I'm back from an integrator who builds palletizing cells around six-axis arms of the 200 kg class. He needs a vacuum palletizing gripper for the end of the arm. It takes one carton at a time off a conveyor and sets it on the pallet. He expects about 100 a year, built to order.

**The work**
- Corrugated cartons from 400 × 300 to 600 × 400 mm, up to 30 kg, centred under the wrist to within 15 mm.
- The arm lifts at 5 m/s². Tape and flaps spoil the contact, so count on a third of the gripping face. Suction must still be twice the load.
- Carton heights vary. The arm comes down at 100 mm/s and stops on a signal from the gripper, which must give way by at least 15 mm and never press with more than 500 N.
- The carton is let go within 1 s. It stays held if 24 V fails or someone presses stop.
- The hall is dry, with much cardboard dust. Whatever wears against the cartons is changed by hand, with the gripper on the arm.

**Limits**
- Nothing further than 400 mm from the wrist's axis.
- At most 360 mm from the arm's face to the carton.
- At most 30 kg.

**What the arm offers**
- Flange ISO 9409-1-160-11-M12.
- Dry air at 6 bar in a 10 mm tube, at most 350 l/min while holding.
- 24 V DC through an eight-pole M12 cable, with two outputs to the gripper and two inputs from it.

**Price and making**
It's a middle-priced tool: he compares offers, but a dropped carton costs him more than a few per cent on the price.

We have our own machining, sheet-metal, welding and assembly shops. Castings, mouldings, profiles, rubber, springs, electronics and coatings come from the usual subcontractors.

---

## What the carton asks

Lifting 30 kg at 5 m/s² takes 30 × (9.81 + 5) = 444 N, so suction must give 888 N with a third of the face covered. The other two thirds leak. That leak settles more of this tool than the weight does.

## Four choices

| Question | Taken | Weighed against it | Why that loses |
|---|---|---|---|
| Contact | 60 bellows cups | one foam mat | wears as a whole; a cup is changed alone, by hand |
| Giving way | the whole plate on four guides | a spring in every cup stem | 60 sliding guides in cardboard dust |
| Vacuum | ejectors on the tool | a blower beside the cell | needs a wide hose along the arm, which offers a 10 mm air line |
| Open cups | ball valve with a 0.6 mm bypass | plain 1.2 mm orifice | four times the bypass flow: 40 × 10.8 = 432 l/min |

## Sixty cups on a 600 × 400 mm plate

Ten columns at 60 mm and six rows at 70 mm fill the plate. The bellows, about 58 mm across, leave 2 mm between columns. A 400 × 300 mm carton covers 6 × 4 = 24 cups, even 15 mm off centre. A third of the face is 20.

I count a 37 mm circle per cup, just inside the waist's bore. At 50 kPa it holds 54 N, and 20 cups hold 1080 N: 2.4 times the load.

The lip rises 12 mm until the carton meets six cleats inside the cup. They carry the press and keep the carton off the stem's mouth, and air passes between them.

## Holding vacuum with forty cups open

Flow through an uncovered cup lifts a 6 mm ball onto its seat. The bypass then passes about 2.7 l/min, which evacuates a cup that seals late and lets its ball drop. Forty open cups leak 40 × 2.7 = 108 l/min. Three three-stage cartridges draw an estimated 110 l/min at 50 kPa and use 3 × 105 = 315 l/min of air.

A lip just over the carton's edge may leak too little to lift its ball. On a centred 600 × 400 mm carton this can happen to all 20 cups of the outer rows. In an 8 mm bore a ball would lift only at about 9 l/min, and 20 such gaps could leak 180 l/min, more than the ejectors draw. The bore is therefore 7 mm. It leaves 10 mm² round the ball instead of 22, so the ball lifts at about 4.2 l/min, and the 20 gaps leak 84 l/min at most. If tape and flaps spoil 20 more cups, these add 20 × 2.7 = 54 l/min with their balls shut. At 138 l/min the vacuum settles near 44 kPa, where the last 20 cups hold 1080 × 44 / 50 = 950 N, 2.1 times the load.

A centred 590 × 400 mm carton is worse: its outer columns gape too, 28 cups in all. With 12 more spoiled, 28 × 4.2 + 12 × 2.7 = 150 l/min leaves 42 kPa and 907 N, only 2.0 times the load. So the ball's bore must narrow to about 6.7 mm, which isn't in the model yet. The ball then lifts at about 2.9 l/min, and that carton leaks 114 l/min, at about 49 kPa.

With no carton, 60 bypasses leak 162 l/min and the vacuum settles near 40 kPa. The vacuum switch is therefore set to 45 kPa.

## Plenum and ejector bar

Floor (5 mm), frame (15 mm) and lid (12 mm) are clamped over two gaskets by 22 M5 screws. At 60 kPa about 12 kN presses lid and floor together (0.566 × 0.366 m), so ribs of the frame stand between the cups.

The bar on top holds the cartridges, with a foam silencer behind them. Its room is 72 × 25 mm and 450 mm long, too deep to mill from the ends, so the bar is an extrusion. It seats metal to metal on the lid, over an O-ring at each port.

## A plate that gives 20 mm

**Guides.** Four 20 mm rods on a 300 × 200 mm rectangle run in flanged ball bushings.

**Press.** Each spring gives 1.1 N/mm. Fitted at 97.4 mm from 140 mm free, the four press with 185 N at rest and 270 N at full stroke. The plate's weight, about 16 kg, brings the press to some 425 N.

**Tilt.** The bushings together bear an estimated 21 N m. A carton 15 mm off centre asks 425 × 0.015 = 6.4 N m. Bushings 80 mm long would meet the rods' feet at full stroke unless the carrier rose 12 mm, so I keep the 42 mm ones.

**Hanging.** Stop discs on the rods carry plate, carton and spring force: (46 × 14.8 + 185) / 4 = 216 N each.

**Signal.** The upper stop's steel hexagon is also the flag of a proximity switch. It reaches the switch's middle after 16 mm, which leaves 4 mm. From 100 mm/s the arm needs 1 mm to brake at 5 m/s², and 2 mm for 20 ms of reaction.

## Carrier, column and wrist

The carrier is a solid 12 mm plate, because the bushing seats must stay square to the rods. Bending at its weakest section, across the holes for the switch's lead and one column screw, is only 340 N × 67 mm / 5448 mm³ = 4 MPa. A welded 100 × 3 mm tube joins it to the arm, and leaves 88 mm under the flange screws for a key.

Wrist roll is the arm's own axis. Carton and plate have about 46 × (0.6² + 0.4²) / 12 = 2 kg m², so 10 rad/s² takes 20 N m. An arm of this class gives hundreds.

## Pieces at 100 tools a year

| Pieces | Material | Process | What it asks of the shape |
|---|---|---|---|
| Top flange, tube, column foot | S235, painted | laser cut or sawn, turned, welded | seats and pilots turned after welding |
| Carrier, lid, floor, feet, end caps, rear housing, blocks | 6061-T6 | milled | pocket corners to suit the cutter |
| Frame | 6061-T6 | laser cut, drilled | one flat outline |
| Bar body | 6063-T6 | extruded, milled | constant section |
| Cups, neck rings (6000 each) | silicone | compression moulded | cup blown off its core |
| Cup stems, centre disc; stop stem; tie rods | 6061-T6; free-cutting steel; 303 | turned | hexagon bar for both stems |
| Guide rods | hardened, chromed shafting | faced, tapped | threads in the soft core |
| Springs | 304 | coiled | closed ends |
| Shelf; conduit tab, stop discs | 5052; 304 | laser cut | flat, no bends |
| Gaskets, buffer washers | NBR | cut from sheet | flat |
| Silencer | foam | cut from profile | constant section |
| Terminal board | FR4 | placed, soldered | flat, four screw holes |

Bought: bushings, cartridges, valves, switches, junction box, fittings and screws.

## Air and leads across the float

The suction valve is normally open, so loss of 24 V leaves suction on. A second valve, throttled to 400 l/min, blows the carton off. Without it, a centred 600 × 400 mm carton would leave only 20 bypasses to refill the 4.7 l plenum from 60 kPa: 4.7 × 0.6 / 0.9 l/s = 3 s.

One air tube and three leads cross the float, and hang slack for its 20 mm. The arm's cable runs in a conduit between two points on the carrier, so the float doesn't flex it. The terminal board passes the signals on; the logic stays in the arm's controller.

## Assembly and service

1. Stems, balls and meshes go into the floor; floor, frame and lid are clamped.
2. The cartridges slide into the bar with the supply cap, and the bar goes onto the lid with valves and distributor.
3. Rods are pressed into their feet, and springs dropped over them.
4. The carrier comes down with column and box. Each bushing centres on its rod before its screws are tightened.
5. Stop discs, wiring and cups follow.

In service a cup peels off its barb by hand. The cartridges come out with the supply cap.

## Check against the brief

- **30 kg at 5 m/s², suction twice the load:** 2.4 by calculation, 2.1 on a centred 600 × 400 mm carton, but only 2.0 at 590 × 400 mm: not shown until the ball's bore is narrowed and the ejectors' flow tested. The arm must keep to 100 mm/s until the stop discs have landed. A full lift from the raised plate would dent the bushings, so this target also hangs on that condition, which the integrator must still confirm.
- **Carton sizes:** to be tested at 590 × 400 and 600 × 400 mm. At the larger size at least 36 cups hold, but the outer rows' lips reach 201 mm from the middle and don't quite seal on a centred carton. By estimate they leak 84 l/min at most before the balls shut them, and the ejectors draw 110 l/min at 50 kPa. The test must show that the vacuum stays above 45 kPa. If tape and flaps spoil 20 more cups, I expect only about 44 kPa: the carton is held, but the vacuum switch doesn't confirm it, and the arm must refuse it. The brief includes that carton, so this is a miss until the bore is narrowed.
- **Giving way 15 mm:** met, 20 mm. **Press under 500 N:** about 425 N, to be tested. **Stopping on the signal:** to be tested.
- **Release within 1 s:** 4.7 l at 60 kPa, refilled at 6.7 l/s, takes 0.4 s; to be tested.
- **Held without 24 V or after a stop:** the normally open valve keeps the suction on, provided that the cell doesn't vent the arm's air at a stop. The integrator must say whether it does.
- **Within 400 mm of the axis:** met, 357 mm at the plate's corners. **Height 360 mm:** met, 323 mm.
- **Mass 30 kg:** 25 kg estimated, to be weighed.
- **Air 350 l/min while holding:** 315 l/min by the cartridges' rating.
- **Flange, air tube, cable, two outputs and two inputs:** met: 11 M12 screws on 160 mm, a 10 mm inlet, an eight-pole M12 socket, two valves, two switches.
- **Wear parts by hand:** the cups need no tool; the pull, with 2 mm between columns, is to be tried on the arm. **Dust:** a mesh in every stem, to be tested.
- **Price:** not costed; an offer needs subcontractors' quotes and our shops' hours.

One weak spot I don't accept: if the air fails, the tool alone holds the carton for only about a second, and 30 kg may fall on someone. Its instructions therefore set two conditions, without which it may not run:
- **Air reserve.** A 100 l tank behind a check valve feeds the arm's air line. Ten seconds of suction take 315 / 6 = 53 l of air, which lowers the tank by about 0.5 bar. A pressure switch ahead of the check valve, set to 5.5 bar, makes the arm set the carton down at once. Each cell must prove with the air shut off, and its heaviest carton low over the floor, that 10 s are enough.
- **Fence.** If the tube tears, the tank is no help. The fence must hold back a 30 kg carton thrown at the arm's highest speed.

Both belong to the cell, so the model has neither, and the integrator has yet to agree to them. After a stop the arm can't set the carton down, so nobody may step under it while it hangs.

Weak spots that remain:
- Very porous board narrows the 5 kPa between the switch point and a gripper with a third of its cups covered, so "plate raised" must confirm each pick. This stays open until samples of the integrator's board are tested.
- While pressed down, a carton's centre may lie no more than 50 mm off the column.
- The outer bellows stand 4 mm beyond the plate's long sides.

design.py (build123d, millimetres) builds the pieces and their assembly, and ends with product, the parts list, where each made piece names the folder of its shop programs. Its other words: bodies: what moves as one, the first standing still; joins: how the copies of a body hold; joints: a tree, each at 0 in the pose drawn; holds_by: the pair that keeps a setting, or hand, or load; stops: copies that meet at the end of a range; springs: their two ends; cables: drawn only; order: each copy with the way it comes from, and how far; show: about six seconds of the product at work; stands: false if it is held, hung or bolted down; mounted: what a wall, door or bench holds; hosted: borne by the machine named in part_of; part_of: the larger machine; carries: the load of its use; yearly: how many are made in a year; spec: the ratings, loads, sizes and flows of such a product; tools: tool points with their payload; tolerances: datums, sizes and fits that matter, by piece. Part 1 of 3:

FILE: design.py
"""Vacuum palletizing gripper: sixty bellows cups under a sprung plenum, with an ejector bar on top."""

import math
from collections import namedtuple
from functools import cache

from build123d import *


# ---- Threads and holes
Thread = namedtuple("Thread", "d pitch core")
M3, M4, M5 = Thread(3, 0.5, 2.5), Thread(4, 0.7, 3.3), Thread(5, 0.8, 4.2)
M10, M12 = Thread(10, 1.5, 8.5), Thread(12, 1.75, 10.2)
M12F, M16F, M20F = Thread(12, 1.5, 10.5), Thread(16, 1.5, 14.5), Thread(20, 1.5, 18.5)
G18, G14 = Thread(9.73, 0.907, 8.8), Thread(13.16, 1.337, 11.8)  # ISO 228 G1/8 and G1/4
CLEAR = {M3: 3.4, M4: 4.5, M5: 5.5, M10: 11, M12: 13.5}
HEAD_BORE = {M3: 6, M4: 7.5, M5: 9.5, M10: 18}
WASHER_T, LOCK_WASHER_T = {M4: 1, M5: 1, M10: 2}, 2.5
BONDED_SEAL_D, BONDED_SEAL_T = 7, 1  # under M4 screws that pass through a sealed wall
RUN_ON = 2  # pitches of core hole under a blind thread
DRILL_POINT = 0.3  # height of a 118 degree point, in diameters
LEAD_IN = 0.5
PORT_DEPTH, PORT_STUB = 7, 5.5  # G1/8: tapped depth, and length of a fitting's thread
GASKET_T, GASKET_GAP = 1, 0.8  # nitrile sheet, free and squeezed

# ---- Cups
CUP_COLUMNS, CUP_PITCH_X = 10, 60
CUP_ROWS, CUP_PITCH_Y = 6, 70
CUP_H, LIP_D = 31, 52
WAIST_D, WAIST_Z = 42, 5.5
BELLOWS_D, BELLOWS_Z = 59, 10
SHOULDER_D, SHOULDER_Z = 32, 19
NECK_D, NECK_Z = 28, 24
CUP_WALL, LIP_EDGE = 1.6, 0.5  # silicone of 50 to 60 Shore A
CUP_FOLD = 12  # the lip rises so far until the carton meets the cleats
CLEATS, CLEAT_BORE, CLEAT_H, CLEAT_R, CLEAT_GAP = 6, 20, 5, 0.8, 3
NECK_GRIP, RING_GRIP = 0.5, 0.3  # stem and ring squeeze the neck's wall by 14%
RING_D, RING_BORE, RING_H, RING_R = 29, 25, 3.4, 0.6
STEM_AF, STEM_HEX_H, SEAL_T = 20, 12, 2
STEM_THREAD_L, STEM_RELIEF_D = 7, 11.2
SHANK_D, BARB_D, BARB_H, BARB_NOSE_D = 15, 18, 4, 14  # the silicone ring stretches 12% as the barb passes
NECK_LEAD_IN = 1
BALL_D, BALL_ROOM_D, BALL_ROOM_L, THROAT_D = 6, 7, 29, 4  # shuts an uncovered cup, and one that leaks more than about 4.2 l/min
BYPASS_D, BYPASS_AT = 0.6, 3.1  # 2.7 l/min past a seated ball: a cup that seals late is evacuated, and its ball drops
MESH_D, MESH_T, MESH_PRESS = 10, 1.5, 0.09

# ---- Plenum
PLATE_L, PLATE_W, PLATE_R = 600, 400, 10
FLOOR_T, FRAME_T, LID_T = 5, 15, 12
RIM_SCREW_EDGE, RIM_SCREW_X = 10, (60, 180)
MID_SCREW_X, MID_SCREW_Y = 120, 70
SINK_D, SUNK_HEAD_D = 11.4, 11.2  # ISO 10642 M5
RIM_W, WINDOW_R = 17, 6
RIB_W, RIB_END_D, SIDE_RIB_X = 12, 16, 230
POCKET_DEPTH, POCKET_R, POCKET_EDGE, FOOT_PAD = 9, 9, 18, 30
PORT_PAD, CAP_PAD = 28, 4  # the lid stays solid under both port seals
PORT_RING_BORE, PORT_CORD, PORT_LAND, PORT_GROOVE_W, PORT_GROOVE_DEPTH = 70, 3, 4, 4, 2.3  # round the suction port
BLOW_GROOVE_W = 2  # round the blow-off port

# ---- Float
FLOAT = 20  # stroke
ROD_X, ROD_Y = 150, 100
ROD_D, ROD_L, ROD_CHAMFER = 20, 116, 1  # hardened, chromed 20 h6 shafting
ROD_TAP, ROD_PRESS = 22, 0.03
FOOT_W, FOOT_T, FOOT_CORNER = 50, 10, 5
FOOT_BOSS_D, FOOT_H = 32, 39
FOOT_SCREW_PITCH, FOOT_SCREW_SINK, FOOT_TAP = 36, 5, 8.3
FOOT_PILOT_D, FOOT_PILOT_H, FOOT_PILOT_PLAY, FOOT_RECESS = 25, 3, 0.05, 3.5
ROD_SCREW_SINK = 10.5
# Four of these bushings bear 21 N m of tilt: at 425 N of press, a carton's centre may lie 50 mm off the column.
BUSH_D, BUSH_L, BUSH_PLAY = 32, 42, 0.3  # LMF20UU; it centres itself on its rod, within the play of its seat
BALL_PLAY = 0.04
BUSH_FLANGE_D, BUSH_FLANGE_T, BUSH_PCD, BUSH_SINK = 54, 8, 43, 5.4
SPRING_D, SPRING_WIRE, SPRING_COILS = 38, 2.5, 7
SPRING_FREE = 140  # 1.1 N/mm: 185 N on all four at rest, 270 N at the upper stop
DISC_D, DISC_T = 42, 3
BUFFER_D, BUFFER_T = 40, 2
BUFFER_BORE = 19.6  # grips the rod

# ---- Carrier and column
CARRIER_L, CARRIER_W, CARRIER_T, CARRIER_R = 356, 256, 12, 12
CARRIER_Z, FLANGE_Z = 186, 323
LEAD_HOLE_AT, LEAD_HOLE_D = (-83, -78), 20  # the proximity switch's lead drops through it
FLANGE_D, FLANGE_T, FLANGE_CHAMFER = 200, 12, 1
FLANGE_PCD, FLANGE_HOLES = 160, 12  # ISO 9409-1-160-11-M12
PILOT_D, PILOT_H, PILOT_PLAY = 100, 6, 0.02  # ISO 9409-1, in a recess of 100 H7
DOWEL_D, DOWEL_H, DOWEL_LAND, DOWEL_PLAY = 12, 12, 2.5, 0.03  # ISO 9409-1
DOWEL_SHANK_D, DOWEL_SHANK_L, DOWEL_PRESS = 8, 10, 0.02
TUBE_D = 100
TUBE_WALL, TUBE_SEAT, TUBE_PLAY, COLUMN_BORE = 3, 2, 0.3, 90
BASE_D, BASE_T, BASE_DISH = 180, 10, 7
SPIGOT_D, SPIGOT_H = 40, 4

# ---- Ejector bar
BAR_L, BAR_W, BAR_H, BAR_R = 450, 110, 33, 1
CAP_T, EXHAUST_SCREW_SINK = 15, 1.5
CAP_LIFT = 0.4  # the supply cap slides out clear of the lid
ROOM_W, ROOM_H, ROOM_R, ROOM_PLAY = 72, 25, 8, 0.6  # as extruded to EN 755-9, each wall lies within 0.45
ROOM_LEAD_IN = 1.2  # for the rear housing's ring
RELIEF_L, RELIEF_W, RELIEF_R, RELIEF_DEPTH = 34, 54, 9, 0.5  # the valves seat on the caps alone
WEB_T, PORT_BOSS = 3.5, 9.5  # walls and corner bosses of the side hollows
CAP_SCREW_Y, CAP_SCREW_Z, CAP_SCREW_SINK, CAP_SCREW_TAP = 50, 11.5, 4.5, 15
BAR_SCREW_X, BAR_SCREW_Y, BAR_SCREW_TAP = (70, 210), 42.5, 8.1
SUCTION_X, SUCTION_L, SUCTION_W = 155, 80, 30
CARTRIDGES, CARTRIDGE_PITCH, CARTRIDGE_D, CARTRIDGE_L = 3, 23, 19, 110
NOSE_D, TAIL_D, NOSE_L, NOSE_PLAY = 12, 16, 13, 0.1  # unequal ends: a cartridge goes in one way only
NOSE_RING_BORE, TAIL_RING_BORE, NOSE_CORD, NOSE_SQUEEZE, NOSE_GROOVE_W = 9.5, 13.5, 1.5, 0.3, 2.1
JET_D = 1.3  # 105 l/min at 6 bar
STAGES = ((8, 1.1, 1.7), (34, 2.4, 2.9), (72, 3.8, 4.3))  # z of the mixing room, radius of the nozzles before and after it
MIXING_D, MIXING_L, WINDOW_W = 14, 9, 8
FLAP_T, FLAP_CURL_D, FLAP_SLIT = 0.6, 11, 3
FLAP_SPINE, FLAP_GRIP = 4, 0.1  # the spine is squeezed between the floor and the roof of its room
FRONT_HOUSING_L, REAR_HOUSING_L = 15, 16
HOUSING_CORD, HOUSING_CORD_WALL, HOUSING_GROOVE_W, HOUSING_SQUEEZE = 4, 0.8, 5.4, 1  # hollow cord, squeezed 14 to 36% over the room's tolerance
TIE_D, TIE_Y, TIE_Z, END_PLAY = 6, CARTRIDGE_PITCH / 2, 6, 0.3
TIE_STUB, TIE_TAP, TIE_RELIEF_D, TIE_RELIEF_L = 8, 10.5, 3, 1.5
FEED_D, GALLERY_END, GAUGE_D = 6, -25, 3
GAUGE_Y, TEST_PORT_Z = -32, -6.5
EXHAUST_Y, EXHAUST_L, EXHAUST_W = 20, 27, 11
SILENCER_L, SILENCER_GRIP, SILENCER_WAY_W, SILENCER_WAY_H = 300, 0.6, 62, 14

# ---- Valves, distributor and upper stop
VALVE_L, VALVE_W, VALVE_H, BLOW_VALVE_H = 30, 44, 29, 34
VALVE_OVERHANG, VALVE_INLET_Z = 7, 22
VALVE_SCREW_Y, VALVE_SCREW_TAP = 16, 7.2
VALVE_RING_BORE, VALVE_CORD, VALVE_SQUEEZE = 8, 1.5, 0.3
SWITCH_W, SWITCH_L, SWITCH_NUT, SWITCH_TURN = 30, 24, 6, -45
DISPLAY_W, DISPLAY_H, DISPLAY_Y = 24, 18, 2
SEAM, VALVE_COVER_H, BEZEL_L = 0.4, 3, 4
ELBOW_H, ELBOW_REACH = 10.5, 17
FITTING_L, AIR_TUBE_D, AIR_ELBOW_H = 19, 8, 12
BLOCK_L, BLOCK_W, BLOCK_H = 66, 44, 24
PEDESTAL_L, PEDESTAL_H = 52, 8
BLOCK_PORT_X, BLOCK_PORT_Z = 11, 15.5
STOP_ROOM_D, STOP_ROOM_DEPTH = 14, 3  # lets the stop be set lower
CENTRE_D, CENTRE_T, CENTRE_CHAMFER = 56, 11, 1
CENTRE_SCREW_Y, CENTRE_SCREW_SINK = 17, 4
STOP_AF, STOP_HEX_H, STOP_BUFFER_D, STOP_BUFFER_H = 18, 9, 20, 9
STOP_SHANK_L, STOP_TIP, STOP_TAP = 20, 1.2, 7.3
STOP_RELIEF_D, STOP_RELIEF_L = 9.4, 2.65
PLUG_W, PLUG_H, PLUG_L, PLUG_DEPTH = 8, 6, 8, 5
PLUG_BARB, PLUG_PLAY = 0.5, 0.1
VACUUM_PLUG_AT, BLOW_PLUG_AT, SWITCH_PLUG_AT = (-14, 8), (14, 28), (-9.5, 10.5)
SENSOR_L, SENSOR_W, SENSOR_H, SENSOR_GAP = 30, 18, 10, 12
SENSOR_SCREW_X, SENSOR_SCREW_Y, SENSOR_SINK = 22, 5, 3.5

# ---- Junction box and leads
BOX_L, BOX_W, BOX_H, BOX_LID_H = 158, 90, 40, 20
BOX_R, BOX_Y = 3, -174
EAR_L, EAR_W, EAR_T = 20, 50, 4
ENTRY_PITCH, ENTRY_Z, GROMMET_HOLE = 30, 21.5, 18
GLAND_L, GLAND_BORE = 22, 7
REAR_GLAND_X, REAR_GLAND_L, GLAND_STUB = 48, 20, 8
BOX_SCREW_X, BOX_SCREW_Y = 66, 25.5
BOX_WALL, BOX_SEAL_GROOVE, BOX_SEAL_SQUEEZE = 3, 1, 0.25
POST_X, POST_Y, POST_D = 70, 36, 13
POST_TAP, LID_SCREW_SINK = 12, 12
BOARD_L, BOARD_W, BOARD_T, BOARD_R = 144, 44, 1.6, 2
BOARD_HOLE_X, BOARD_HOLE_Y, BOARD_HOLE_D, BOARD_Z = 67, 17, 3.2, 15
TERMINAL_X = {"arm": 45, "switch": -39, "blow": -54, "vacuum": 48, "sensor": -48}
TERMINAL_Y, TERMINAL_Z = 16, 4.5
SHELF_L, SHELF_T, SHELF_FRONT = 152, 3, -217
SHELF_BACK, SHELF_R = -100, 5
SHELF_SCREW_X, SHELF_SCREW_Y = (20, 60), -114
SUPPLY_L, SUPPLY_W, SUPPLY_H, SUPPLY_R = 80, 28, 44, 2
SUPPLY_AT, SUPPLY_SCREW_X, SUPPLY_TAP = (14, 112), (0, 32), 9.3
SUPPLY_AIR_X, SUPPLY_AIR_Z, SUPPLY_AIR_DEPTH, INLET_DEPTH = -20, 10, 26, 10
SUPPLY_CONDUIT_Z, SUPPLY_CABLE_REACH, CONDUIT_DEPTH, SOCKET_DEPTH = 31, 45, 11, 11
TAB_L, TAB_W, TAB_T, TAB_R = 84, 56, 2.5, 4
TAB_AT = (197, -58)
TAB_CUT_L, TAB_CUT_W = 26, 26  # clears the bushing
TAB_SCREWS = ((-34, 5), (-34, 20))
TAB_SLOT, TAB_SLOT_L, TAB_SLOT_W = (10, -6), 32, 20
TAB_EYE, TAB_EYE_D = (-11, 10), 8
CONDUIT_D, CONDUIT_BORE, CONDUIT_RIB, CONDUIT_PITCH = 15.8, 12, 1.2, 4
CONDUIT_FITTING_L, CONDUIT_SOCKET, CONDUIT_GRIP = 20, 10, 0.09
LEAD_D, THIN_LEAD_D, ARM_CABLE_D = 4, 3.5, 6
WRAP_TOP, WRAP_BOTTOM, LEAD_TIE_Z = (-53, -247, 180), (-65, -214, 110), 27
WRAP_BORE, WRAP_T, WRAP_W, WRAP_PITCH = 8, 0.8, 8, 11
SADDLES, SADDLE_TURNS, SADDLE_EYE_Z = ((-122, -45), (165, -45), (-98, -33)), (0, 0, -27), 8
LEAD_GRIP = 0.4  # a grommet's opening is so much narrower than its leads

# ---- End of the arm's wrist; its X runs along the forearm, its Y along the pitch axis
# The arm is a bought machine: its wrist is drawn solid and broken off
WRIST_TURN, PITCH_AXIS_Z = -63, 200
BREAK_Z, BREAK_SLOPE = 177, 15.6
ARM_FLANGE_T, ARM_FLANGE_H, ARM_HUB_D, ARM_NECK_D = 23, 40, 160, 136
ARM_TAP = 19
HOUSING_D, HOUSING_Z, BARREL_D = 164, 58, 160
FORK_GAP, FORK_REACH = 84, 340
NEAR_CHEEK = ((-FORK_GAP - 2, 99, 12), (-96, 105, 12), (-104, 118, 14), (-125, 118, 14))  # y, radius, rise of the lower edge
NEAR_COVER = ((-125.6, 118, 14), (-141, 116, 14), (-156, 111, 12), (-168, 101, 12), (-179, 86, 12), (-187, 66, 12))
FAR_CHEEK = ((FORK_GAP + 8, 120, 28), (100, 134, 30), (116, 138, 35), (140, 135, 56), (165, 128, 82), (185, 118, 92), (204, 100, 90))

# ---- Heights and places that follow from the sizes
STEM_L = SEAL_T + STEM_HEX_H + CUP_H - NECK_Z + BARB_H  # below the floor
FLOOR_Z = CUP_H + STEM_HEX_H + SEAL_T
FRAME_Z = FLOOR_Z + FLOOR_T + GASKET_GAP
LID_Z = FRAME_Z + FRAME_T + GASKET_GAP
LID_TOP = LID_Z + LID_T
BAR_MID = LID_TOP + BAR_H / 2
BAR_TOP = BAR_MID + BAR_H / 2
CAP_X = BAR_L / 2 + GASKET_GAP
CAP_MID = CAP_X + CAP_T / 2
TIE_L = CARTRIDGE_L + END_PLAY
CARTRIDGE_X = CAP_X - FRONT_HOUSING_L
REAR_HOUSING_X = CARTRIDGE_X - TIE_L
CARRIER_TOP = CARRIER_Z + CARRIER_T
BUSH_TOP = CARRIER_TOP + BUSH_FLANGE_T
ROD_TOP = BUSH_TOP + BUFFER_T
ROD_SEAT = ROD_TOP - ROD_L - LID_TOP  # above the foot's underside
SPRING_Z = LID_TOP + FOOT_T
SPRING_L = CARRIER_Z - SPRING_Z
TUBE_Z = CARRIER_TOP + BASE_T - TUBE_SEAT
TUBE_L = FLANGE_Z - FLANGE_T + TUBE_SEAT - TUBE_Z
CENTRE_Z = BAR_TOP + BLOCK_H
STOP_TOP = CARRIER_TOP - SPIGOT_H - FLOAT - STOP_BUFFER_H
WRAP_L = math.dist(WRAP_TOP, WRAP_BOTTOM)
BOX_FRONT, BOX_BACK, ENTRY_LEVEL = BOX_Y - BOX_W / 2, BOX_Y + BOX_W / 2, CARRIER_Z + ENTRY_Z


def both(xs, ys):
    """Places mirrored about both axes."""
    return sorted({(i * x, j * y) for x in xs for y in ys for i in (-1, 1) for j in (-1, 1)})


def circle_of(d, count, first):
    return [(d / 2 * math.cos(a), d / 2 * math.sin(a)) for a in (math.radians(first + 360 * k / count) for k in range(count))]


def around(centres, pattern):
    return [(x + u, y + v) for x, y in centres for u, v in pattern]


def between(x0, x1, y0, y1):
    return (x0 + x1) / 2, (y0 + y1) / 2, x1 - x0, y1 - y0


CUPS = [((i - (CUP_COLUMNS - 1) / 2) * CUP_PITCH_X, (j - (CUP_ROWS - 1) / 2) * CUP_PITCH_Y) for j in range(CUP_ROWS) for i in range(CUP_COLUMNS)]
RIM_X, RIM_Y = PLATE_L / 2 - RIM_SCREW_EDGE, PLATE_W / 2 - RIM_SCREW_EDGE
MID_SCREWS = both((0, MID_SCREW_X), (MID_SCREW_Y,))
PLENUM_SCREWS = both((*RIM_SCREW_X, RIM_X), (RIM_Y,)) + both((RIM_X,), (MID_SCREW_Y,)) + MID_SCREWS
RODS = both((ROD_X,), (ROD_Y,))
FOOT_HOLES = both((FOOT_SCREW_PITCH / 2,), (FOOT_SCREW_PITCH / 2,))
BUSH_HOLES = circle_of(BUSH_PCD, 4, 45)
FLANGE_CIRCLE = circle_of(FLANGE_PCD, FLANGE_HOLES, 90)
DOWEL_AT, FLANGE_SCREWS = FLANGE_CIRCLE[0], FLANGE_CIRCLE[1:]  # at both ends of the column
BAR_SCREWS = both(BAR_SCREW_X, (BAR_SCREW_Y,))
CAP_SCREWS = both((CAP_SCREW_Y,), (CAP_SCREW_Z,))
CARTRIDGE_YS = [(k - (CARTRIDGES - 1) / 2) * CARTRIDGE_PITCH for k in range(CARTRIDGES)]
TIES = [(TIE_Y, TIE_Z), (-TIE_Y, -TIE_Z)]
BLOW_PORT = (-CAP_MID, 0)
HOLD_DOWNS = [(-CAP_MID, y) for _, y in both((0,), (BAR_SCREW_Y,))]  # draw the exhaust cap onto the blow-off port's ring
CENTRE_SCREWS = both((0,), (CENTRE_SCREW_Y,))
VALVE_SCREWS = both((0,), (VALVE_SCREW_Y,))
SENSOR_SCREWS = [(-SENSOR_GAP - SENSOR_SCREW_X, side * SENSOR_SCREW_Y) for side in (-1, 1)]
SHELF_SCREWS = [(x, SHELF_SCREW_Y) for x, _ in both(SHELF_SCREW_X, (0,))]
SUPPLY_SCREWS = [(x, 0) for x in SUPPLY_SCREW_X]
BOX_SCREWS, POSTS, BOARD_HOLES = both((BOX_SCREW_X,), (BOX_SCREW_Y,)), both((POST_X,), (POST_Y,)), both((BOARD_HOLE_X,), (BOARD_HOLE_Y,))
ENTRIES = [(k - 1.5) * ENTRY_PITCH for k in range(4)]
POCKET_X, POCKET_Y, RIB_HALF = PLATE_L / 2 - POCKET_EDGE, PLATE_W / 2 - POCKET_EDGE, RIB_W / 2
BAND_IN, BAND_OUT = MID_SCREW_Y - RIB_END_D / 2, MID_SCREW_Y + RIB_END_D / 2
LID_POCKETS = [  # x, y, length, width; each is mirrored about both axes
    between(RIB_HALF - BAR_SCREW_X[0], BAR_SCREW_X[0] - RIB_HALF, -BAND_IN, BAND_IN),
    between(BAR_SCREW_X[0] + RIB_HALF, BAR_SCREW_X[1] - RIB_HALF, PORT_PAD, BAND_IN),
    between(BAR_L / 2 + CAP_T + CAP_PAD, POCKET_X, -BAND_IN, BAND_IN),
    between(RIB_HALF, MID_SCREW_X - RIB_HALF, BAND_OUT, POCKET_Y),
    between(MID_SCREW_X + RIB_HALF, ROD_X + FOOT_PAD - RIB_HALF, ROD_Y + FOOT_PAD, POCKET_Y),
    between(ROD_X + FOOT_PAD, POCKET_X, BAND_OUT, POCKET_Y),
]
ENTRY_HOLES = (GROMMET_HOLE, M16F.d + 0.2, M16F.d + 0.2, M20F.d + 0.2)
CONDUIT_IN = Vector(ENTRIES[3], BOX_FRONT - CONDUIT_FITTING_L, ENTRY_LEVEL)
CONDUIT_OUT = Vector(SUPPLY_AT[0] + SUPPLY_L / 2 + CONDUIT_FITTING_L, SUPPLY_AT[1], CARRIER_TOP + SUPPLY_CONDUIT_Z)
CONDUIT_WAY = [(52, -268, 192), (73, -272, 166), (104, -250, 141), (143, -200, 121), (184, -140, 127), (203, -92, 162),
               (TAB_AT[0] + TAB_SLOT[0], TAB_AT[1] + TAB_SLOT[1], CARRIER_TOP + TAB_T / 2), (206, -20, 218), (196, 70, 227), (170, 135, 231), (126, 131, 230)]
CONDUIT_TIE_AT = 0.7  # share of the conduit's length

UP, DOWN, LEFT, RIGHT, FRONT, BACK = (0, 0, 1), (0, 0, -1), (-1, 0, 0), (1, 0, 0), (0, -1, 0), (0, 1, 0)
ON_BASE, UNDER_TOP = (Align.CENTER, Align.CENTER, Align.MIN), (Align.CENTER, Align.CENTER, Align.MAX)


# ---- Features

def facing(at, way):
    """A place whose z axis points this way; its x axis stays level."""
    way = Vector(way).normalized()
    return Location(Plane(at, x_dir=RIGHT if abs(way.Z) > 0.999 else Vector(UP).cross(way), z_dir=way))


def on(z, places, way=UP):
    return [facing((x, y, z), way) for x, y in places]


def drilled(d, depth):
    Hole(d / 2, depth)
    with Locations((0, 0, -depth)):
        Cone(0, d / 2, DRILL_POINT * d, align=UNDER_TOP, mode=Mode.SUBTRACT)


def tapped(thread, depth):
    drilled(thread.core, depth + RUN_ON * thread.pitch)
    Hole(thread.d / 2, depth)


def led_in(d):
    Cone(d / 2, d / 2 + LEAD_IN, LEAD_IN, align=UNDER_TOP, mode=Mode.SUBTRACT)


def half_section(*points):
    """The section of a round piece from (radius, z) corners; a third number rounds that corner."""
    with BuildSketch(Plane.XZ) as section:
        with BuildLine():
            Polyline(*[p[:2] for p in points], close=True)
        make_face()
        for r, z, radius in (p for p in points if len(p) > 2):
            fillet(section.vertices().sort_by_distance((r, z, 0))[0], radius)
    return section.sketch


def hexagon(af, z=0):
    with BuildSketch(Plane.XY.offset(z)) as section:
        RegularPolygon(af / 2, 6, major_radius=False)
    return section.sketch


def corners(af):
    """The radius to the corners of a hexagon."""
    return af / math.sqrt(3)


def room_section(x, grow=0.0):
    """The outline of the bar's middle room, across X."""
    with BuildSketch(Plane.YZ.offset(x)) as section:
        RectangleRounded(ROOM_W + 2 * grow, ROOM_H + 2 * grow, ROOM_R + grow)
    return section.sketch


def bar_outline():
    with BuildSketch(Plane.YZ) as section:
        RectangleRounded(BAR_W, BAR_H, BAR_R)
    return section.sketch


def ring(outside, bore, height):
    with BuildPart() as piece:
        Cylinder(outside / 2, height, align=ON_BASE)
        Hole(bore / 2)
    return piece.part


# ---- Cups

def cup_section():
    lip, waist, bellows, shoulder, neck = LIP_D / 2, WAIST_D / 2, BELLOWS_D / 2, SHOULDER_D / 2, NECK_D / 2
    groove, bore, cleat = RING_BORE / 2 + RING_GRIP, SHANK_D / 2 - NECK_GRIP, CLEAT_BORE / 2
    outside = [(lip, 0), (lip, LIP_EDGE), (waist - LIP_EDGE, WAIST_Z, 0.8), (bellows + 1, BELLOWS_Z, 1.4), (shoulder, SHOULDER_Z, 8), (neck, NECK_Z),
               (groove, NECK_Z), (groove, NECK_Z + RING_H), (neck - LIP_EDGE, NECK_Z + RING_H), (neck - 1, CUP_H, 0.8)]
    inside = [(bore + NECK_LEAD_IN, CUP_H), (bore, CUP_H - NECK_LEAD_IN), (bore, NECK_Z),
              (cleat, NECK_Z, CLEAT_R), (cleat, CUP_FOLD, CLEAT_R), (shoulder, CUP_FOLD, CLEAT_R), (shoulder, CUP_FOLD + CLEAT_H, CLEAT_R),
              (bellows - CUP_WALL - 0.5, BELLOWS_Z, 0.5), (waist - 2 * CUP_WALL, WAIST_Z, 2), (lip - 1.2, 0)]
    return outside, inside


def make_cup():
    """Cleats inside the shoulder end the fold and keep the carton off the stem; the air passes between them."""
    outside, inside = cup_section()
    with BuildPart() as cup:
        revolve(half_section(*outside, *inside), Axis.Z)
        with BuildSketch(Plane.XY.offset(CUP_FOLD)):
            with PolarLocations(CLEAT_BORE / 2, CLEATS):
                Rectangle(SHOULDER_D / 2, CLEAT_GAP)
        extrude(amount=CLEAT_GAP, mode=Mode.SUBTRACT)
    return cup.part


def make_neck_ring():
    with BuildPart() as band:
        revolve(half_section(*[(d / 2, z, RING_R) for d, z in ((RING_BORE, 0), (RING_D, 0), (RING_D, RING_H), (RING_BORE, RING_H))]), Axis.Z)
    return band.part


def make_cup_stem():
    """Hexagon stem with a barb for the cup, and the room, seat and bypass of its ball valve."""
    hex_low, barb_top, edge = -SEAL_T - STEM_HEX_H, BARB_H - STEM_L, corners(STEM_AF) + 0.2 - STEM_AF / 2
    with BuildPart() as stem:
        revolve(half_section((0, -STEM_L), (BARB_NOSE_D / 2, -STEM_L), (BARB_D / 2, barb_top - 1), (BARB_D / 2, barb_top), (SHANK_D / 2, barb_top),
                             (SHANK_D / 2, hex_low), (STEM_AF / 2, hex_low), (STEM_AF / 2 + edge, hex_low + edge / 2), (STEM_AF / 2 + edge, -SEAL_T - edge / 2),
                             (STEM_AF / 2, -SEAL_T), (STEM_RELIEF_D / 2, -SEAL_T), (STEM_RELIEF_D / 2, 0), (G14.d / 2, 0), (G14.d / 2, STEM_THREAD_L - 1),
                             (G14.d / 2 - 1, STEM_THREAD_L), (0, STEM_THREAD_L)), Axis.Z)
        extrude(hexagon(STEM_AF, -STEM_L), STEM_L + STEM_THREAD_L, mode=Mode.INTERSECT)
        with Locations(facing((0, 0, -STEM_L), DOWN)):
            drilled(BALL_ROOM_D, BALL_ROOM_L)
            Hole(THROAT_D / 2)
            Hole(MESH_D / 2, MESH_T)
            led_in(MESH_D)
        with Locations((BYPASS_AT, 0, STEM_THREAD_L)):
            Hole(BYPASS_D / 2, STEM_THREAD_L)
    return stem.part


def make_mesh():
    with BuildPart() as mesh:
        with BuildSketch():
            Circle((MESH_D + MESH_PRESS) / 2)
            with GridLocations(3, 3, 2, 2):
                Rectangle(2.5, 2.5, mode=Mode.SUBTRACT)
        extrude(amount=MESH_T)
    return mesh.part


def make_ball():
    with BuildPart() as ball:
        Sphere(BALL_D / 2)
    return ball.part


# ---- Plenum

def frame_section():
    """The rim, with ribs that stand in from it between the cups and leave one open chamber."""
    with BuildSketch() as window:
        Rectangle(PLATE_L - 2 * RIM_W, PLATE_W - 2 * RIM_W)
        with Locations([(x, math.copysign(MID_SCREW_Y + PLATE_W / 2, y) / 2) for x, y in MID_SCREWS]):
            Rectangle(RIB_W, PLATE_W / 2 - MID_SCREW_Y, mode=Mode.SUBTRACT)
        with Locations(MID_SCREWS):
            Circle(RIB_END_D / 2, mode=Mode.SUBTRACT)
        with Locations(both((PLATE_L / 2,), (MID_SCREW_Y,))):
            SlotCenterToCenter(PLATE_L - 2 * SIDE_RIB_X, RIB_W, mode=Mode.SUBTRACT)
        on_rim = [v for v in window.vertices() if abs(v.X) > PLATE_L / 2 - RIM_W - 0.1 or abs(v.Y) > PLATE_W / 2 - RIM_W - 0.1]
        fillet(on_rim, WINDOW_R)
        fillet([v for v in window.vertices() if MID_SCREW_Y + 1 < abs(v.Y) < BAND_OUT and abs(v.X) < MID_SCREW_X + RIB_W], WINDOW_R)
    with BuildSketch() as section:
        RectangleRounded(PLATE_L, PLATE_W, PLATE_R)
        add(window.sketch, mode=Mode.SUBTRACT)
    return section.sketch


def make_frame():
    with BuildPart() as frame:
        extrude(frame_section(), FRAME_T, dir=UP)
        with Locations(PLENUM_SCREWS):
            Hole(CLEAR[M5] / 2)
    return frame.part


def make_plenum_gasket():
    with BuildPart() as gasket:
        extrude(frame_section(), GASKET_T, dir=UP)
        with Locations(PLENUM_SCREWS):
            Hole(CLEAR[M5] / 2)
    return gasket.part


def make_floor():
    with BuildPart() as floor:
        with BuildSketch():
            RectangleRounded(PLATE_L, PLATE_W, PLATE_R)
        extrude(amount=FLOOR_T)
        with Locations(CUPS):
            Hole(G14.d / 2)
        with Locations(on(0, PLENUM_SCREWS, DOWN)):
            CounterSinkHole(CLEAR[M5] / 2, SINK_D / 2, counter_sink_angle=90)
    return floor.part


def port_track(out):
    """Length and width of the outline that lies so far outside the land round the suction port."""
    return SUCTION_L + 2 * (PORT_LAND + out), SUCTION_W + 2 * (PORT_LAND + out)


def make_lid():
    """The bar seats on it metal to metal, over a ring in a groove at each port."""
    with BuildPart() as lid:
        with BuildSketch():
            RectangleRounded(PLATE_L, PLATE_W, PLATE_R)
        extrude(amount=LID_T)
        with BuildSketch():
            for x, y, length, width in LID_POCKETS:
                with Locations(both((x,), (y,))):
                    RectangleRounded(length, width, POCKET_R)
        extrude(amount=POCKET_DEPTH, mode=Mode.SUBTRACT)
        with BuildSketch():
            with Locations((SUCTION_X, 0)):
                SlotOverall(SUCTION_L, SUCTION_W)
        extrude(amount=LID_T, mode=Mode.SUBTRACT)
        with BuildSketch(Plane.XY.offset(LID_T)):
            with Locations((SUCTION_X, 0)):
                SlotOverall(*port_track(PORT_GROOVE_W))
                SlotOverall(*port_track(0), mode=Mode.SUBTRACT)
        extrude(amount=-PORT_GROOVE_DEPTH, mode=Mode.SUBTRACT)
        with BuildSketch(Plane.XY.offset(LID_T)):
            with Locations(BLOW_PORT):
                Circle(VALVE_RING_BORE / 2 + BLOW_GROOVE_W)
                Circle(VALVE_RING_BORE / 2, mode=Mode.SUBTRACT)
        extrude(amount=VALVE_SQUEEZE - VALVE_CORD, mode=Mode.SUBTRACT)
        with Locations(*PLENUM_SCREWS, BLOW_PORT):
            Hole(CLEAR[M5] / 2)
        with Locations(on(LID_T, RODS)):
            Hole(FOOT_PILOT_D / 2, FOOT_RECESS)
            led_in(FOOT_PILOT_D)
        with Locations(on(LID_T, around(RODS, FOOT_HOLES))):
            tapped(M5, FOOT_TAP)
        with Locations(on(LID_T, BAR_SCREWS + HOLD_DOWNS)):
            tapped(M4, BAR_SCREW_TAP)
    return lid.part


def make_port_ring():
    """As it lies in the lid's groove, against the inner wall."""
    with BuildSketch() as track:
        SlotOverall(*port_track(PORT_CORD / 2))
    return cord_ring(track.wire(), PORT_CORD)


# ---- Float

def make_rod_foot():
    """A pilot places it on the lid; its rod is pressed to the bottom of the bore, and screwed from below."""
    with BuildPart() as foot:
        with BuildSketch() as plate:
            Rectangle(FOOT_W, FOOT_W)
            chamfer(plate.vertices(), FOOT_CORNER)
        extrude(amount=FOOT_T)
        Cylinder(FOOT_BOSS_D / 2, FOOT_H, align=ON_BASE)
        Cylinder((FOOT_PILOT_D - FOOT_PILOT_PLAY) / 2, FOOT_PILOT_H, align=UNDER_TOP)
        ends = foot.edges().sort_by(Axis.Z)
        chamfer([ends[0], ends[-1]], LEAD_IN)
        with Locations((0, 0, FOOT_H)):
            Hole((ROD_D - ROD_PRESS) / 2, FOOT_H - ROD_SEAT)
            led_in(ROD_D - ROD_PRESS)
        with Locations(facing((0, 0, -FOOT_PILOT_H), DOWN)):
            CounterBoreHole(CLEAR[M10] / 2, HEAD_BORE[M10] / 2, ROD_SCREW_SINK)
        with Locations(on(FOOT_T, FOOT_HOLES)):
            CounterBoreHole(CLEAR[M5] / 2, HEAD_BORE[M5] / 2, FOOT_SCREW_SINK)
    return foot.part


def make_guide_rod():
    """Both ends are alike; z = 0 is its top."""
    with BuildPart() as rod:
        Cylinder(ROD_D / 2, ROD_L, align=UNDER_TOP)
        chamfer(rod.edges().filter_by(GeomType.CIRCLE), ROD_CHAMFER)
        with Locations((0, 0, 0), facing((0, 0, -ROD_L), DOWN)):
            tapped(M10, ROD_TAP)
    return rod.part


def make_spring():
    return ring(SPRING_D, SPRING_D - 2 * SPRING_WIRE, SPRING_L)


def make_stop_disc():
    return ring(DISC_D, CLEAR[M10], DISC_T)


def make_buffer_washer():
    return ring(BUFFER_D, BUFFER_BORE, BUFFER_T)


def make_ball_bushing():
    """z = 0 is the underside of its flange."""
    with BuildPart() as bushing:
        Cylinder(BUSH_FLANGE_D / 2, BUSH_FLANGE_T, align=ON_BASE)
        Cylinder(BUSH_D / 2, BUSH_L - BUSH_FLANGE_T, align=UNDER_TOP)
        Hole((ROD_D + BALL_PLAY) / 2)
        ends = bushing.edges().filter_by(GeomType.CIRCLE).group_by(Axis.Z)
        chamfer(ends[0] + ends[-1], LEAD_IN)
        with Locations(on(BUSH_FLANGE_T, BUSH_HOLES)):
            CounterBoreHole(CLEAR[M5] / 2, HEAD_BORE[M5] / 2, BUSH_SINK)
    return bushing.part


# ---- Carrier and column

def make_carrier():
    """Solid between the column and the bushings, so that their seats stay square to the rods under load."""
    with BuildPart() as carrier:
        with BuildSketch():
            RectangleRounded(CARRIER_L, CARRIER_W, CARRIER_R)
        extrude(amount=CARRIER_T)
        for places, d in ((RODS, BUSH_D + BUSH_PLAY), ([(0, 0)], SPIGOT_D), ([DOWEL_AT], DOWEL_D), ([LEAD_HOLE_AT], LEAD_HOLE_D)):
            with Locations(on(CARRIER_T, places)):
                Hole(d / 2)
                led_in(d)
        for places, d in carrier_holes():
            with Locations(places):
                Hole((d.d if isinstance(d, Thread) else d) / 2)
    return carrier.part


def carrier_holes():
    """Places, with a thread or a diameter."""
    return [(FLANGE_SCREWS, CLEAR[M10]), (around([SUPPLY_AT], SUPPLY_SCREWS), CLEAR[M5]), (around(RODS, BUSH_HOLES) + SHELF_SCREWS, M5),
            (around([TAB_AT], TAB_SCREWS), M4), (SENSOR_SCREWS, M3)]


def make_top_flange():
    """z = 0 is the face that lies on the arm."""
    pilot, seat, rim, bore, edge = (PILOT_D - PILOT_PLAY) / 2, (TUBE_D + TUBE_PLAY) / 2, FLANGE_D / 2, COLUMN_BORE / 2, FLANGE_CHAMFER
    with BuildPart() as flange:
        revolve(half_section((bore, PILOT_H), (pilot - edge, PILOT_H), (pilot, PILOT_H - edge), (pilot, 0), (rim - LEAD_IN, 0), (rim, -LEAD_IN), (rim, edge - FLANGE_T),
                             (rim - edge, -FLANGE_T), (seat, -FLANGE_T), (seat, TUBE_SEAT - FLANGE_T), (bore, TUBE_SEAT - FLANGE_T)), Axis.Z)
        with Locations(FLANGE_SCREWS):
            Hole(CLEAR[M12] / 2)
        with Locations(DOWEL_AT):
            Hole((DOWEL_SHANK_D - DOWEL_PRESS) / 2)
    return flange.part


def make_column_tube():
    with BuildPart() as tube:
        Cylinder(TUBE_D / 2, TUBE_L, align=ON_BASE)
        chamfer(tube.edges().filter_by(GeomType.CIRCLE), LEAD_IN)
        Hole(TUBE_D / 2 - TUBE_WALL)
    return tube.part


def make_column_foot():
    """The end of its spigot is the face that the upper stop meets."""
    spigot, seat, rim, dish, edge = (SPIGOT_D - PILOT_PLAY) / 2, (TUBE_D + TUBE_PLAY) / 2, BASE_D / 2, COLUMN_BORE / 2, FLANGE_CHAMFER
    with BuildPart() as foot:
        revolve(half_section((0, -SPIGOT_H), (spigot - edge, -SPIGOT_H), (spigot, edge - SPIGOT_H), (spigot, 0), (rim - LEAD_IN, 0), (rim, LEAD_IN), (rim, BASE_T - edge),
                             (rim - edge, BASE_T), (seat, BASE_T), (seat, BASE_T - TUBE_SEAT), (dish, BASE_T - TUBE_SEAT), (dish, BASE_T - BASE_DISH), (0, BASE_T - BASE_DISH)), Axis.Z)
        with Locations(FLANGE_SCREWS):
            Hole(M10.d / 2)
        with Locations(DOWEL_AT):
            Hole((DOWEL_SHANK_D - DOWEL_PRESS) / 2)
    return foot.part


# ---- Ejector bar

def bar_section():
    inner, outer, top = ROOM_W / 2 + WEB_T, BAR_W / 2 - WEB_T, ROOM_H / 2
    boss_y, boss_z = BAR_W / 2 - PORT_BOSS, BAR_H / 2 - PORT_BOSS
    with BuildSketch() as hollow:
        Polygon((inner, -top), (boss_y, -top), (boss_y, -boss_z), (outer, -boss_z), (outer, boss_z), (boss_y, boss_z), (boss_y, top), (inner, top), align=None)
        fillet(hollow.vertices(), 1)
        mirror(about=Plane.YZ)
    with BuildSketch() as section:
        RectangleRounded(BAR_W, BAR_H, BAR_R)
        RectangleRounded(ROOM_W, ROOM_H, ROOM_R, mode=Mode.SUBTRACT)
        add(hollow.sketch, mode=Mode.SUBTRACT)
    return section.sketch


def make_bar_body():
    with BuildPart() as bar:
        extrude(Plane.YZ * bar_section(), BAR_L / 2, both=True)
        with BuildSketch():
            with Locations((SUCTION_X, 0)):
                SlotOverall(SUCTION_L, SUCTION_W)
        extrude(amount=-BAR_H, mode=Mode.SUBTRACT)
        chamfer(bar.edges(Select.LAST).group_by(Axis.Z)[-1], LEAD_IN)
        chamfer(bar.faces().sort_by(Axis.X)[-1].inner_wires().sort_by(SortBy.LENGTH)[-1].edges(), ROOM_LEAD_IN)
        with BuildSketch(Plane.XY.offset(BAR_H / 2)):
            with Locations(both((BAR_L / 2,), (0,))):
                RectangleRounded(RELIEF_L, RELIEF_W, RELIEF_R)
        extrude(amount=-RELIEF_DEPTH, mode=Mode.SUBTRACT)
        with Locations(BAR_SCREWS):
            Hole(CLEAR[M4] / 2)
        with Locations(on(BAR_H / 2, CENTRE_SCREWS)):
            Hole(M4.d / 2, BAR_H / 2)
        with Locations([facing((end * BAR_L / 2, y, z), (end, 0, 0)) for end in (-1, 1) for y, z in CAP_SCREWS]):
            tapped(M4, CAP_SCREW_TAP)
    return bar.part


def cap_holes(sink):
    """The four cover screws, and the two that hold a valve on top."""
    with Locations([facing((CAP_T, y, z), RIGHT) for y, z in CAP_SCREWS]):
        CounterBoreHole(CLEAR[M4] / 2, HEAD_BORE[M4] / 2, sink)
    with Locations(on(BAR_H / 2, around([(CAP_T / 2, 0)], VALVE_SCREWS))):
        tapped(M4, VALVE_SCREW_TAP)


def make_supply_cap():
    """End cap and front housing in one: a gallery takes the valve's air to the noses of the cartridges, and a passage the room's vacuum to the switch."""
    with BuildPart() as cap:
        extrude(bar_outline(), CAP_T)
        split(bisect_by=Plane.XY.offset(CAP_LIFT - BAR_H / 2))
        extrude(room_section(0, -ROOM_PLAY), -FRONT_HOUSING_L)
        chamfer(cap.faces().sort_by(Axis.X)[0].edges(), LEAD_IN)
        cap_holes(CAP_SCREW_SINK)
        with Locations([facing((-FRONT_HOUSING_L, y, 0), LEFT) for y in CARTRIDGE_YS]):
            Hole(NOSE_D / 2, NOSE_L + 1)
            led_in(NOSE_D)
            drilled(FEED_D, FRONT_HOUSING_L + CAP_T / 2)
        with Locations([facing((-FRONT_HOUSING_L, y, z), LEFT) for y, z in TIES]):
            tapped(M4, TIE_TAP)
        with Locations(facing((CAP_T / 2, BAR_W / 2, 0), BACK)):
            drilled(G18.core, BAR_W / 2 - GALLERY_END)
            Hole(G18.d / 2, PORT_DEPTH)
        with Locations((CAP_T / 2, 0, BAR_H / 2)):
            Hole(FEED_D / 2, BAR_H / 2)
        with Locations((CAP_T / 2, GAUGE_Y, BAR_H / 2)):
            Hole(GAUGE_D / 2, BAR_H / 2 - TEST_PORT_Z)
            tapped(G18, PORT_DEPTH)
        with Locations(facing((CAP_T, GAUGE_Y, TEST_PORT_Z), RIGHT)):
            Hole(GAUGE_D / 2)
            tapped(G18, PORT_DEPTH)
    return cap.part


def make_exhaust_cap():
    """Two exhaust slots; the blow-off air goes straight down between them, into the plenum."""
    with BuildPart() as cap:
        with BuildSketch(Plane.YZ):
            RectangleRounded(BAR_W, BAR_H, BAR_R)
            with Locations(both((EXHAUST_Y,), (0,))):
                SlotOverall(EXHAUST_L, EXHAUST_W, mode=Mode.SUBTRACT)
        extrude(amount=CAP_T)
        cap_holes(EXHAUST_SCREW_SINK)
        with Locations((CAP_T / 2, 0, 0)):
            Hole(FEED_D / 2)
        with Locations([(CAP_T / 2, y, 0) for _, y in HOLD_DOWNS]):
            Hole(CLEAR[M4] / 2)
    return cap.part


def make_cap_gasket():
    with BuildPart() as gasket:
        with BuildSketch():
            RectangleRounded(BAR_W, BAR_H, BAR_R)
            RectangleRounded(ROOM_W, ROOM_H, ROOM_R, mode=Mode.SUBTRACT)
        extrude(amount=GASKET_T)
        with Locations(CAP_SCREWS):
            Hole(CLEAR[M4] / 2)
    return gasket.part


def make_rear_housing():
    """Parts the vacuum room from the exhaust room; x = 0 is the face toward the cartridges."""
    groove_x = -(REAR_HOUSING_L - HOUSING_GROOVE_W) / 2
    with BuildPart() as housing:
        extrude(room_section(0, -ROOM_PLAY), -REAR_HOUSING_L)
        chamfer(housing.edges().group_by(Axis.X)[0] + housing.edges().group_by(Axis.X)[-1], LEAD_IN)
        extrude(room_section(groove_x), -HOUSING_GROOVE_W, mode=Mode.SUBTRACT)
        extrude(room_section(groove_x, HOUSING_SQUEEZE - HOUSING_CORD), -HOUSING_GROOVE_W)
        with Locations([facing((0, y, 0), RIGHT) for y in CARTRIDGE_YS]):
            Hole(TAIL_D / 2)
            led_in(TAIL_D)
        with Locations([facing((0, y, z), RIGHT) for y, z in TIES]):
            Hole(CLEAR[M4] / 2)
    return housing.part


def cord_ring(outline, cord, wall=0.0):
    """An O-ring that lies along a closed outline; with a wall, its cord is hollow."""
    with BuildPart() as seal:
        with BuildSketch(Plane(outline @ 0, z_dir=outline % 0)):
            Circle(cord / 2)
            if wall:
                Circle(cord / 2 - wall, mode=Mode.SUBTRACT)
        sweep(path=outline)
    return seal.part


def make_housing_ring():
    return cord_ring(room_section(0, HOUSING_SQUEEZE - HOUSING_CORD / 2).wire(), HOUSING_CORD, HOUSING_CORD_WALL)


def make_tie_rod():
    with BuildPart() as rod:
        revolve(half_section((0, -TIE_STUB), (M4.d / 2 - LEAD_IN, -TIE_STUB), (M4.d / 2, LEAD_IN - TIE_STUB), (M4.d / 2, -TIE_RELIEF_L), (TIE_RELIEF_D / 2, -TIE_RELIEF_L),
                             (TIE_RELIEF_D / 2, 0), (TIE_D / 2, 0), (TIE_D / 2, TIE_L), (0, TIE_L)), Axis.Z)
        with Locations((0, 0, TIE_L)):
            tapped(M4, TIE_TAP)
    return rod.part


def make_silencer():
    """Open-cell foam sleeve that lines the exhaust room."""
    with BuildPart() as sleeve:
        extrude(room_section(0, SILENCER_GRIP), SILENCER_L)
        with BuildSketch(Plane.YZ):
            SlotOverall(SILENCER_WAY_W, SILENCER_WAY_H)
        extrude(amount=SILENCER_L, mode=Mode.SUBTRACT)
    return sleeve.part


def make_cartridge():
    """Three-stage ejector: the jet runs toward +z through widening nozzles, and draws air in at the windows between them."""
    nose, tail, body, end = (NOSE_D - NOSE_PLAY) / 2, (TAIL_D - NOSE_PLAY) / 2, CARTRIDGE_D / 2, CARTRIDGE_L + NOSE_L
    way = [(FEED_D / 2, -NOSE_L), (FEED_D / 2, -4), (JET_D / 2, 1)]
    for z, before, after in STAGES:
        way += [(before, z), (MIXING_D / 2, z), (MIXING_D / 2, z + MIXING_L), (after + 1, z + MIXING_L), (after, z + MIXING_L + 3)]
    with BuildPart() as cartridge:
        revolve(half_section(*way, (5.6, end), (tail - LEAD_IN, end), (tail, end - LEAD_IN), (tail, CARTRIDGE_L), (body, CARTRIDGE_L), (body, 0), (nose, 0),
                             (nose, LEAD_IN - NOSE_L), (nose - LEAD_IN, -NOSE_L)), Axis.Z)
        for z, d in ((-NOSE_L / 2, NOSE_D), (CARTRIDGE_L + NOSE_L / 2, TAIL_D)):
            with Locations((0, 0, z - NOSE_GROOVE_W / 2)):
                add(ring(CARTRIDGE_D, d - 2 * (NOSE_CORD - NOSE_SQUEEZE), NOSE_GROOVE_W), mode=Mode.SUBTRACT)
        with Locations([(0, 0, z + MIXING_L / 2) for z, _, _ in STAGES]):
            Box(WINDOW_W, CARTRIDGE_D + 1, MIXING_L - 2, mode=Mode.SUBTRACT)
    return cartridge.part


def make_flap():
    """Non-return flap of one stage, curled in as while that stage draws air; at rest its two wings lie over the windows. z = 0 is the floor of its room."""
    shift = (MIXING_D - FLAP_CURL_D) / 2
    with BuildPart() as flap:
        with BuildSketch(Plane.XY.offset(-FLAP_GRIP)):
            Circle(MIXING_D / 2)
            with Locations((MIXING_D / 2, 0)):
                Rectangle(FLAP_SPINE, FLAP_SPINE, mode=Mode.INTERSECT)
        extrude(amount=MIXING_L + 2 * FLAP_GRIP)
        with BuildSketch(Plane.XY.offset(FLAP_T / 2)):
            with Locations((shift - FLAP_T / 2, 0)):
                Circle(FLAP_CURL_D / 2)
                Circle(FLAP_CURL_D / 2 - FLAP_T, mode=Mode.SUBTRACT)
            with Locations((-MIXING_D / 2, 0)):
                Rectangle(MIXING_D, FLAP_SLIT, mode=Mode.SUBTRACT)
        extrude(amount=MIXING_L - FLAP_T)
    return flap.part


# ---- Air supply and upper stop

def make_distributor():
    with BuildPart() as block:
        Box(PEDESTAL_L, BLOCK_W, PEDESTAL_H, align=ON_BASE)
        with Locations((0, 0, BLOCK_H)):
            Box(BLOCK_L, BLOCK_W, BLOCK_H - PEDESTAL_H, align=UNDER_TOP)
        with Locations([facing((x, y, BLOCK_PORT_Z), (0, y, 0)) for x, y in both((BLOCK_PORT_X,), (BLOCK_W / 2,))]):
            Hole(G18.core / 2, BLOCK_W / 2 + 1)
            Hole(G18.d / 2, PORT_DEPTH)
        with Locations(facing((BLOCK_L / 2, 0, BLOCK_PORT_Z), RIGHT)):
            drilled(FEED_D, BLOCK_L / 2 + BLOCK_PORT_X)
            tapped(G18, PORT_DEPTH)
        with Locations((0, 0, BLOCK_H)):
            Hole(STOP_ROOM_D / 2, STOP_ROOM_DEPTH)
        with Locations(CENTRE_SCREWS):
            Hole(CLEAR[M4] / 2)
    return block.part


def make_centre_disc():
    with BuildPart() as disc:
        Cylinder(CENTRE_D / 2, CENTRE_T, align=ON_BASE)
        chamfer(disc.edges().filter_by(GeomType.CIRCLE), CENTRE_CHAMFER)
        Hole(M12.d / 2)
        with Locations(on(CENTRE_T, CENTRE_SCREWS)):
            CounterBoreHole(CLEAR[M4] / 2, HEAD_BORE[M4] / 2, CENTRE_SCREW_SINK)
    return disc.part


def make_stop_stem():
    """Adjustable upper stop, whose hexagon is the flag of the proximity switch; z = 0 is its top."""
    flat, edge, end = STOP_AF / 2, corners(STOP_AF) + 0.2 - STOP_AF / 2, -STOP_HEX_H - STOP_SHANK_L
    with BuildPart() as stem:
        revolve(half_section((0, 0), (flat, 0), (flat + edge, -edge / 2), (flat + edge, edge / 2 - STOP_HEX_H), (flat, -STOP_HEX_H), (STOP_RELIEF_D / 2, -STOP_HEX_H),
                             (STOP_RELIEF_D / 2, -STOP_HEX_H - STOP_RELIEF_L), (M12.d / 2, -STOP_HEX_H - STOP_RELIEF_L), (M12.d / 2, end + STOP_TIP), (M12.d / 2 - STOP_TIP, end), (0, end)), Axis.Z)
        extrude(hexagon(STOP_AF), end, mode=Mode.INTERSECT)
        tapped(M5, STOP_TAP)
    return stem.part

def make_stop_buffer():
    r, h = STOP_BUFFER_D / 2, STOP_BUFFER_H
    ribs = [p for k in range(3) for p in ((r - 2, k * h / 3), (r + 0.4, (k + 0.5) * h / 3, 0.7))]
    with BuildPart() as buffer:
        revolve(half_section((0, -6), (M5.d / 2, -6), (M5.d / 2, 0), *ribs, (r - 2, h), (0, h)), Axis.Z)
    return buffer.part


AIR_PORT, SOCKET_PORT = facing((-SUPPLY_L / 2, 0, SUPPLY_AIR_Z), LEFT), facing((-SUPPLY_L / 2, 0, SUPPLY_CONDUIT_Z), LEFT)


def make_supply_block():
    """Takes the arm's air line and cable at one end; the socket's own cable runs straight through it into the conduit."""
    with BuildPart() as block:
        with BuildSketch():
            RectangleRounded(SUPPLY_L, SUPPLY_W, SUPPLY_R)
        extrude(amount=SUPPLY_H)
        with Locations(AIR_PORT):
            drilled(G14.core, SUPPLY_AIR_DEPTH)
            Hole(G14.d / 2, INLET_DEPTH)
        with Locations(facing((SUPPLY_AIR_X, SUPPLY_W / 2, SUPPLY_AIR_Z), BACK)):
            Hole(G18.core / 2, SUPPLY_W / 2)
            Hole(G18.d / 2, PORT_DEPTH)
        with Locations(SOCKET_PORT):
            Hole(M16F.core / 2)
            Hole(M16F.d / 2, SOCKET_DEPTH)
        with Locations(facing((SUPPLY_L / 2, 0, SUPPLY_CONDUIT_Z), RIGHT)):
            drilled(M20F.core, SUPPLY_CABLE_REACH)
            Hole(M20F.d / 2, CONDUIT_DEPTH)
        with Locations(on(0, SUPPLY_SCREWS, DOWN)):
            tapped(M5, SUPPLY_TAP)
    return block.part


def plug_nose(play):
    """One corner is cut off as a key; a barb on the top latches it. z = 0 is the mouth of its socket."""
    with BuildPart() as nose:
        with BuildSketch() as section:
            Rectangle(PLUG_W - 2 + 2 * play, PLUG_H - 2 + 2 * play)
            chamfer(section.vertices().sort_by_distance((PLUG_W, -PLUG_H, 0))[0], 1.2)
        extrude(amount=-PLUG_DEPTH - play)
        with BuildSketch(Plane.YZ):
            top = PLUG_H / 2 - 1 + play
            Polygon((0, -2 + play), (0, -4 - play), (top, -4 - play), (top + PLUG_BARB, -2 + play), align=None)
        extrude(amount=1.5 + play, both=True)
    return nose.part


def make_lead_plug():
    with BuildPart() as plug:
        Box(PLUG_W, PLUG_H, PLUG_L, align=ON_BASE)
        chamfer(plug.edges().group_by(Axis.Z)[-1], LEAD_IN)
        add(plug_nose(0))
    return plug.part


def valve_socket(at):
    return facing((VALVE_OVERHANG - VALVE_L, *at), LEFT)


def make_valve(height, plug_at):
    """Manifold valve: the origin is its outlet; the inlet and the lead's socket face -x."""
    middle = VALVE_OVERHANG - VALVE_L / 2
    with BuildPart() as valve:
        with Locations((middle, 0, 0)):
            Box(VALVE_L, VALVE_W, height, align=ON_BASE)
        chamfer(valve.edges().filter_by(Axis.Z) + valve.edges().group_by(Axis.Z)[-1], 1)
        with BuildSketch(Plane.XY.offset(height - VALVE_COVER_H)):  # seam of the coil's cover
            with Locations((middle, 0)):
                Rectangle(VALVE_L + 1, VALVE_W + 1)
                RectangleRounded(VALVE_L - 2 * SEAM, VALVE_W - 2 * SEAM, 2, mode=Mode.SUBTRACT)
        extrude(amount=SEAM, mode=Mode.SUBTRACT)
        with Locations(on(height, VALVE_SCREWS)):
            Hole(CLEAR[M4] / 2)
            if height > VALVE_H:
                Hole(HEAD_BORE[M4] / 2, height - VALVE_H)
        with Locations(facing((0, 0, 0), DOWN)):
            Hole(FEED_D / 2, 10)
            add(Pos(0, 0, VALVE_SQUEEZE - VALVE_CORD) * ring(VALVE_RING_BORE + 2.7 * VALVE_CORD, VALVE_RING_BORE, VALVE_CORD), mode=Mode.SUBTRACT)
        with Locations(facing((VALVE_OVERHANG - VALVE_L, 0, VALVE_INLET_Z), LEFT)):
            Hole(G18.d / 2, PORT_DEPTH)
        with Locations((middle - 8, -12, height)):
            Cylinder(4, 3 if height == VALVE_H else 0.6, align=ON_BASE)  # manual override
        add(valve_socket(plug_at) * plug_nose(PLUG_PLAY), mode=Mode.SUBTRACT)
    return valve.part


def make_push_fitting(thread, tube):
    outside = tube + 6
    with BuildPart() as fitting:
        extrude(hexagon(outside), 6)
        revolve(half_section((0, -PORT_STUB), (thread.d / 2, -PORT_STUB), (thread.d / 2, 0), (outside / 2 - 0.2, 0), (outside / 2 - 0.2, FITTING_L - 3), (tube / 2 + 1, FITTING_L - 3),
                             (tube / 2 + 1, FITTING_L - 1.5), (outside / 2 - 0.5, FITTING_L - 1.5), (outside / 2 - 0.5, FITTING_L), (0, FITTING_L)), Axis.Z)
        Hole(tube / 2 - 1)
        with Locations((0, 0, FITTING_L)):
            Hole(tube / 2 + 0.05, FITTING_L - 4)
    return fitting.part


def make_push_elbow():
    """The tube leaves toward -x."""
    with BuildPart() as elbow:
        extrude(hexagon(14), 4)
        Cylinder(G18.d / 2, PORT_STUB, align=UNDER_TOP)
        Cylinder(6, AIR_ELBOW_H, align=ON_BASE)
        with Locations(facing((7, 0, AIR_ELBOW_H), LEFT)):
            Cylinder(7, FITTING_L + 7, align=ON_BASE)
        with Locations(facing((-FITTING_L, 0, AIR_ELBOW_H), LEFT)):
            Hole(AIR_TUBE_D / 2 + 0.05, FITTING_L + 3.5)
        Hole(AIR_TUBE_D / 2 - 1, AIR_ELBOW_H)
    return elbow.part


def make_plug(head_d, head_h):
    with BuildPart() as plug:
        Cylinder(head_d / 2, head_h, align=ON_BASE)
        chamfer(plug.edges().sort_by(Axis.Z)[-1], 1)
        Cylinder(G18.d / 2, PORT_STUB, align=UNDER_TOP)
        extrude(hexagon(5, head_h), -4, mode=Mode.SUBTRACT)
    return plug.part
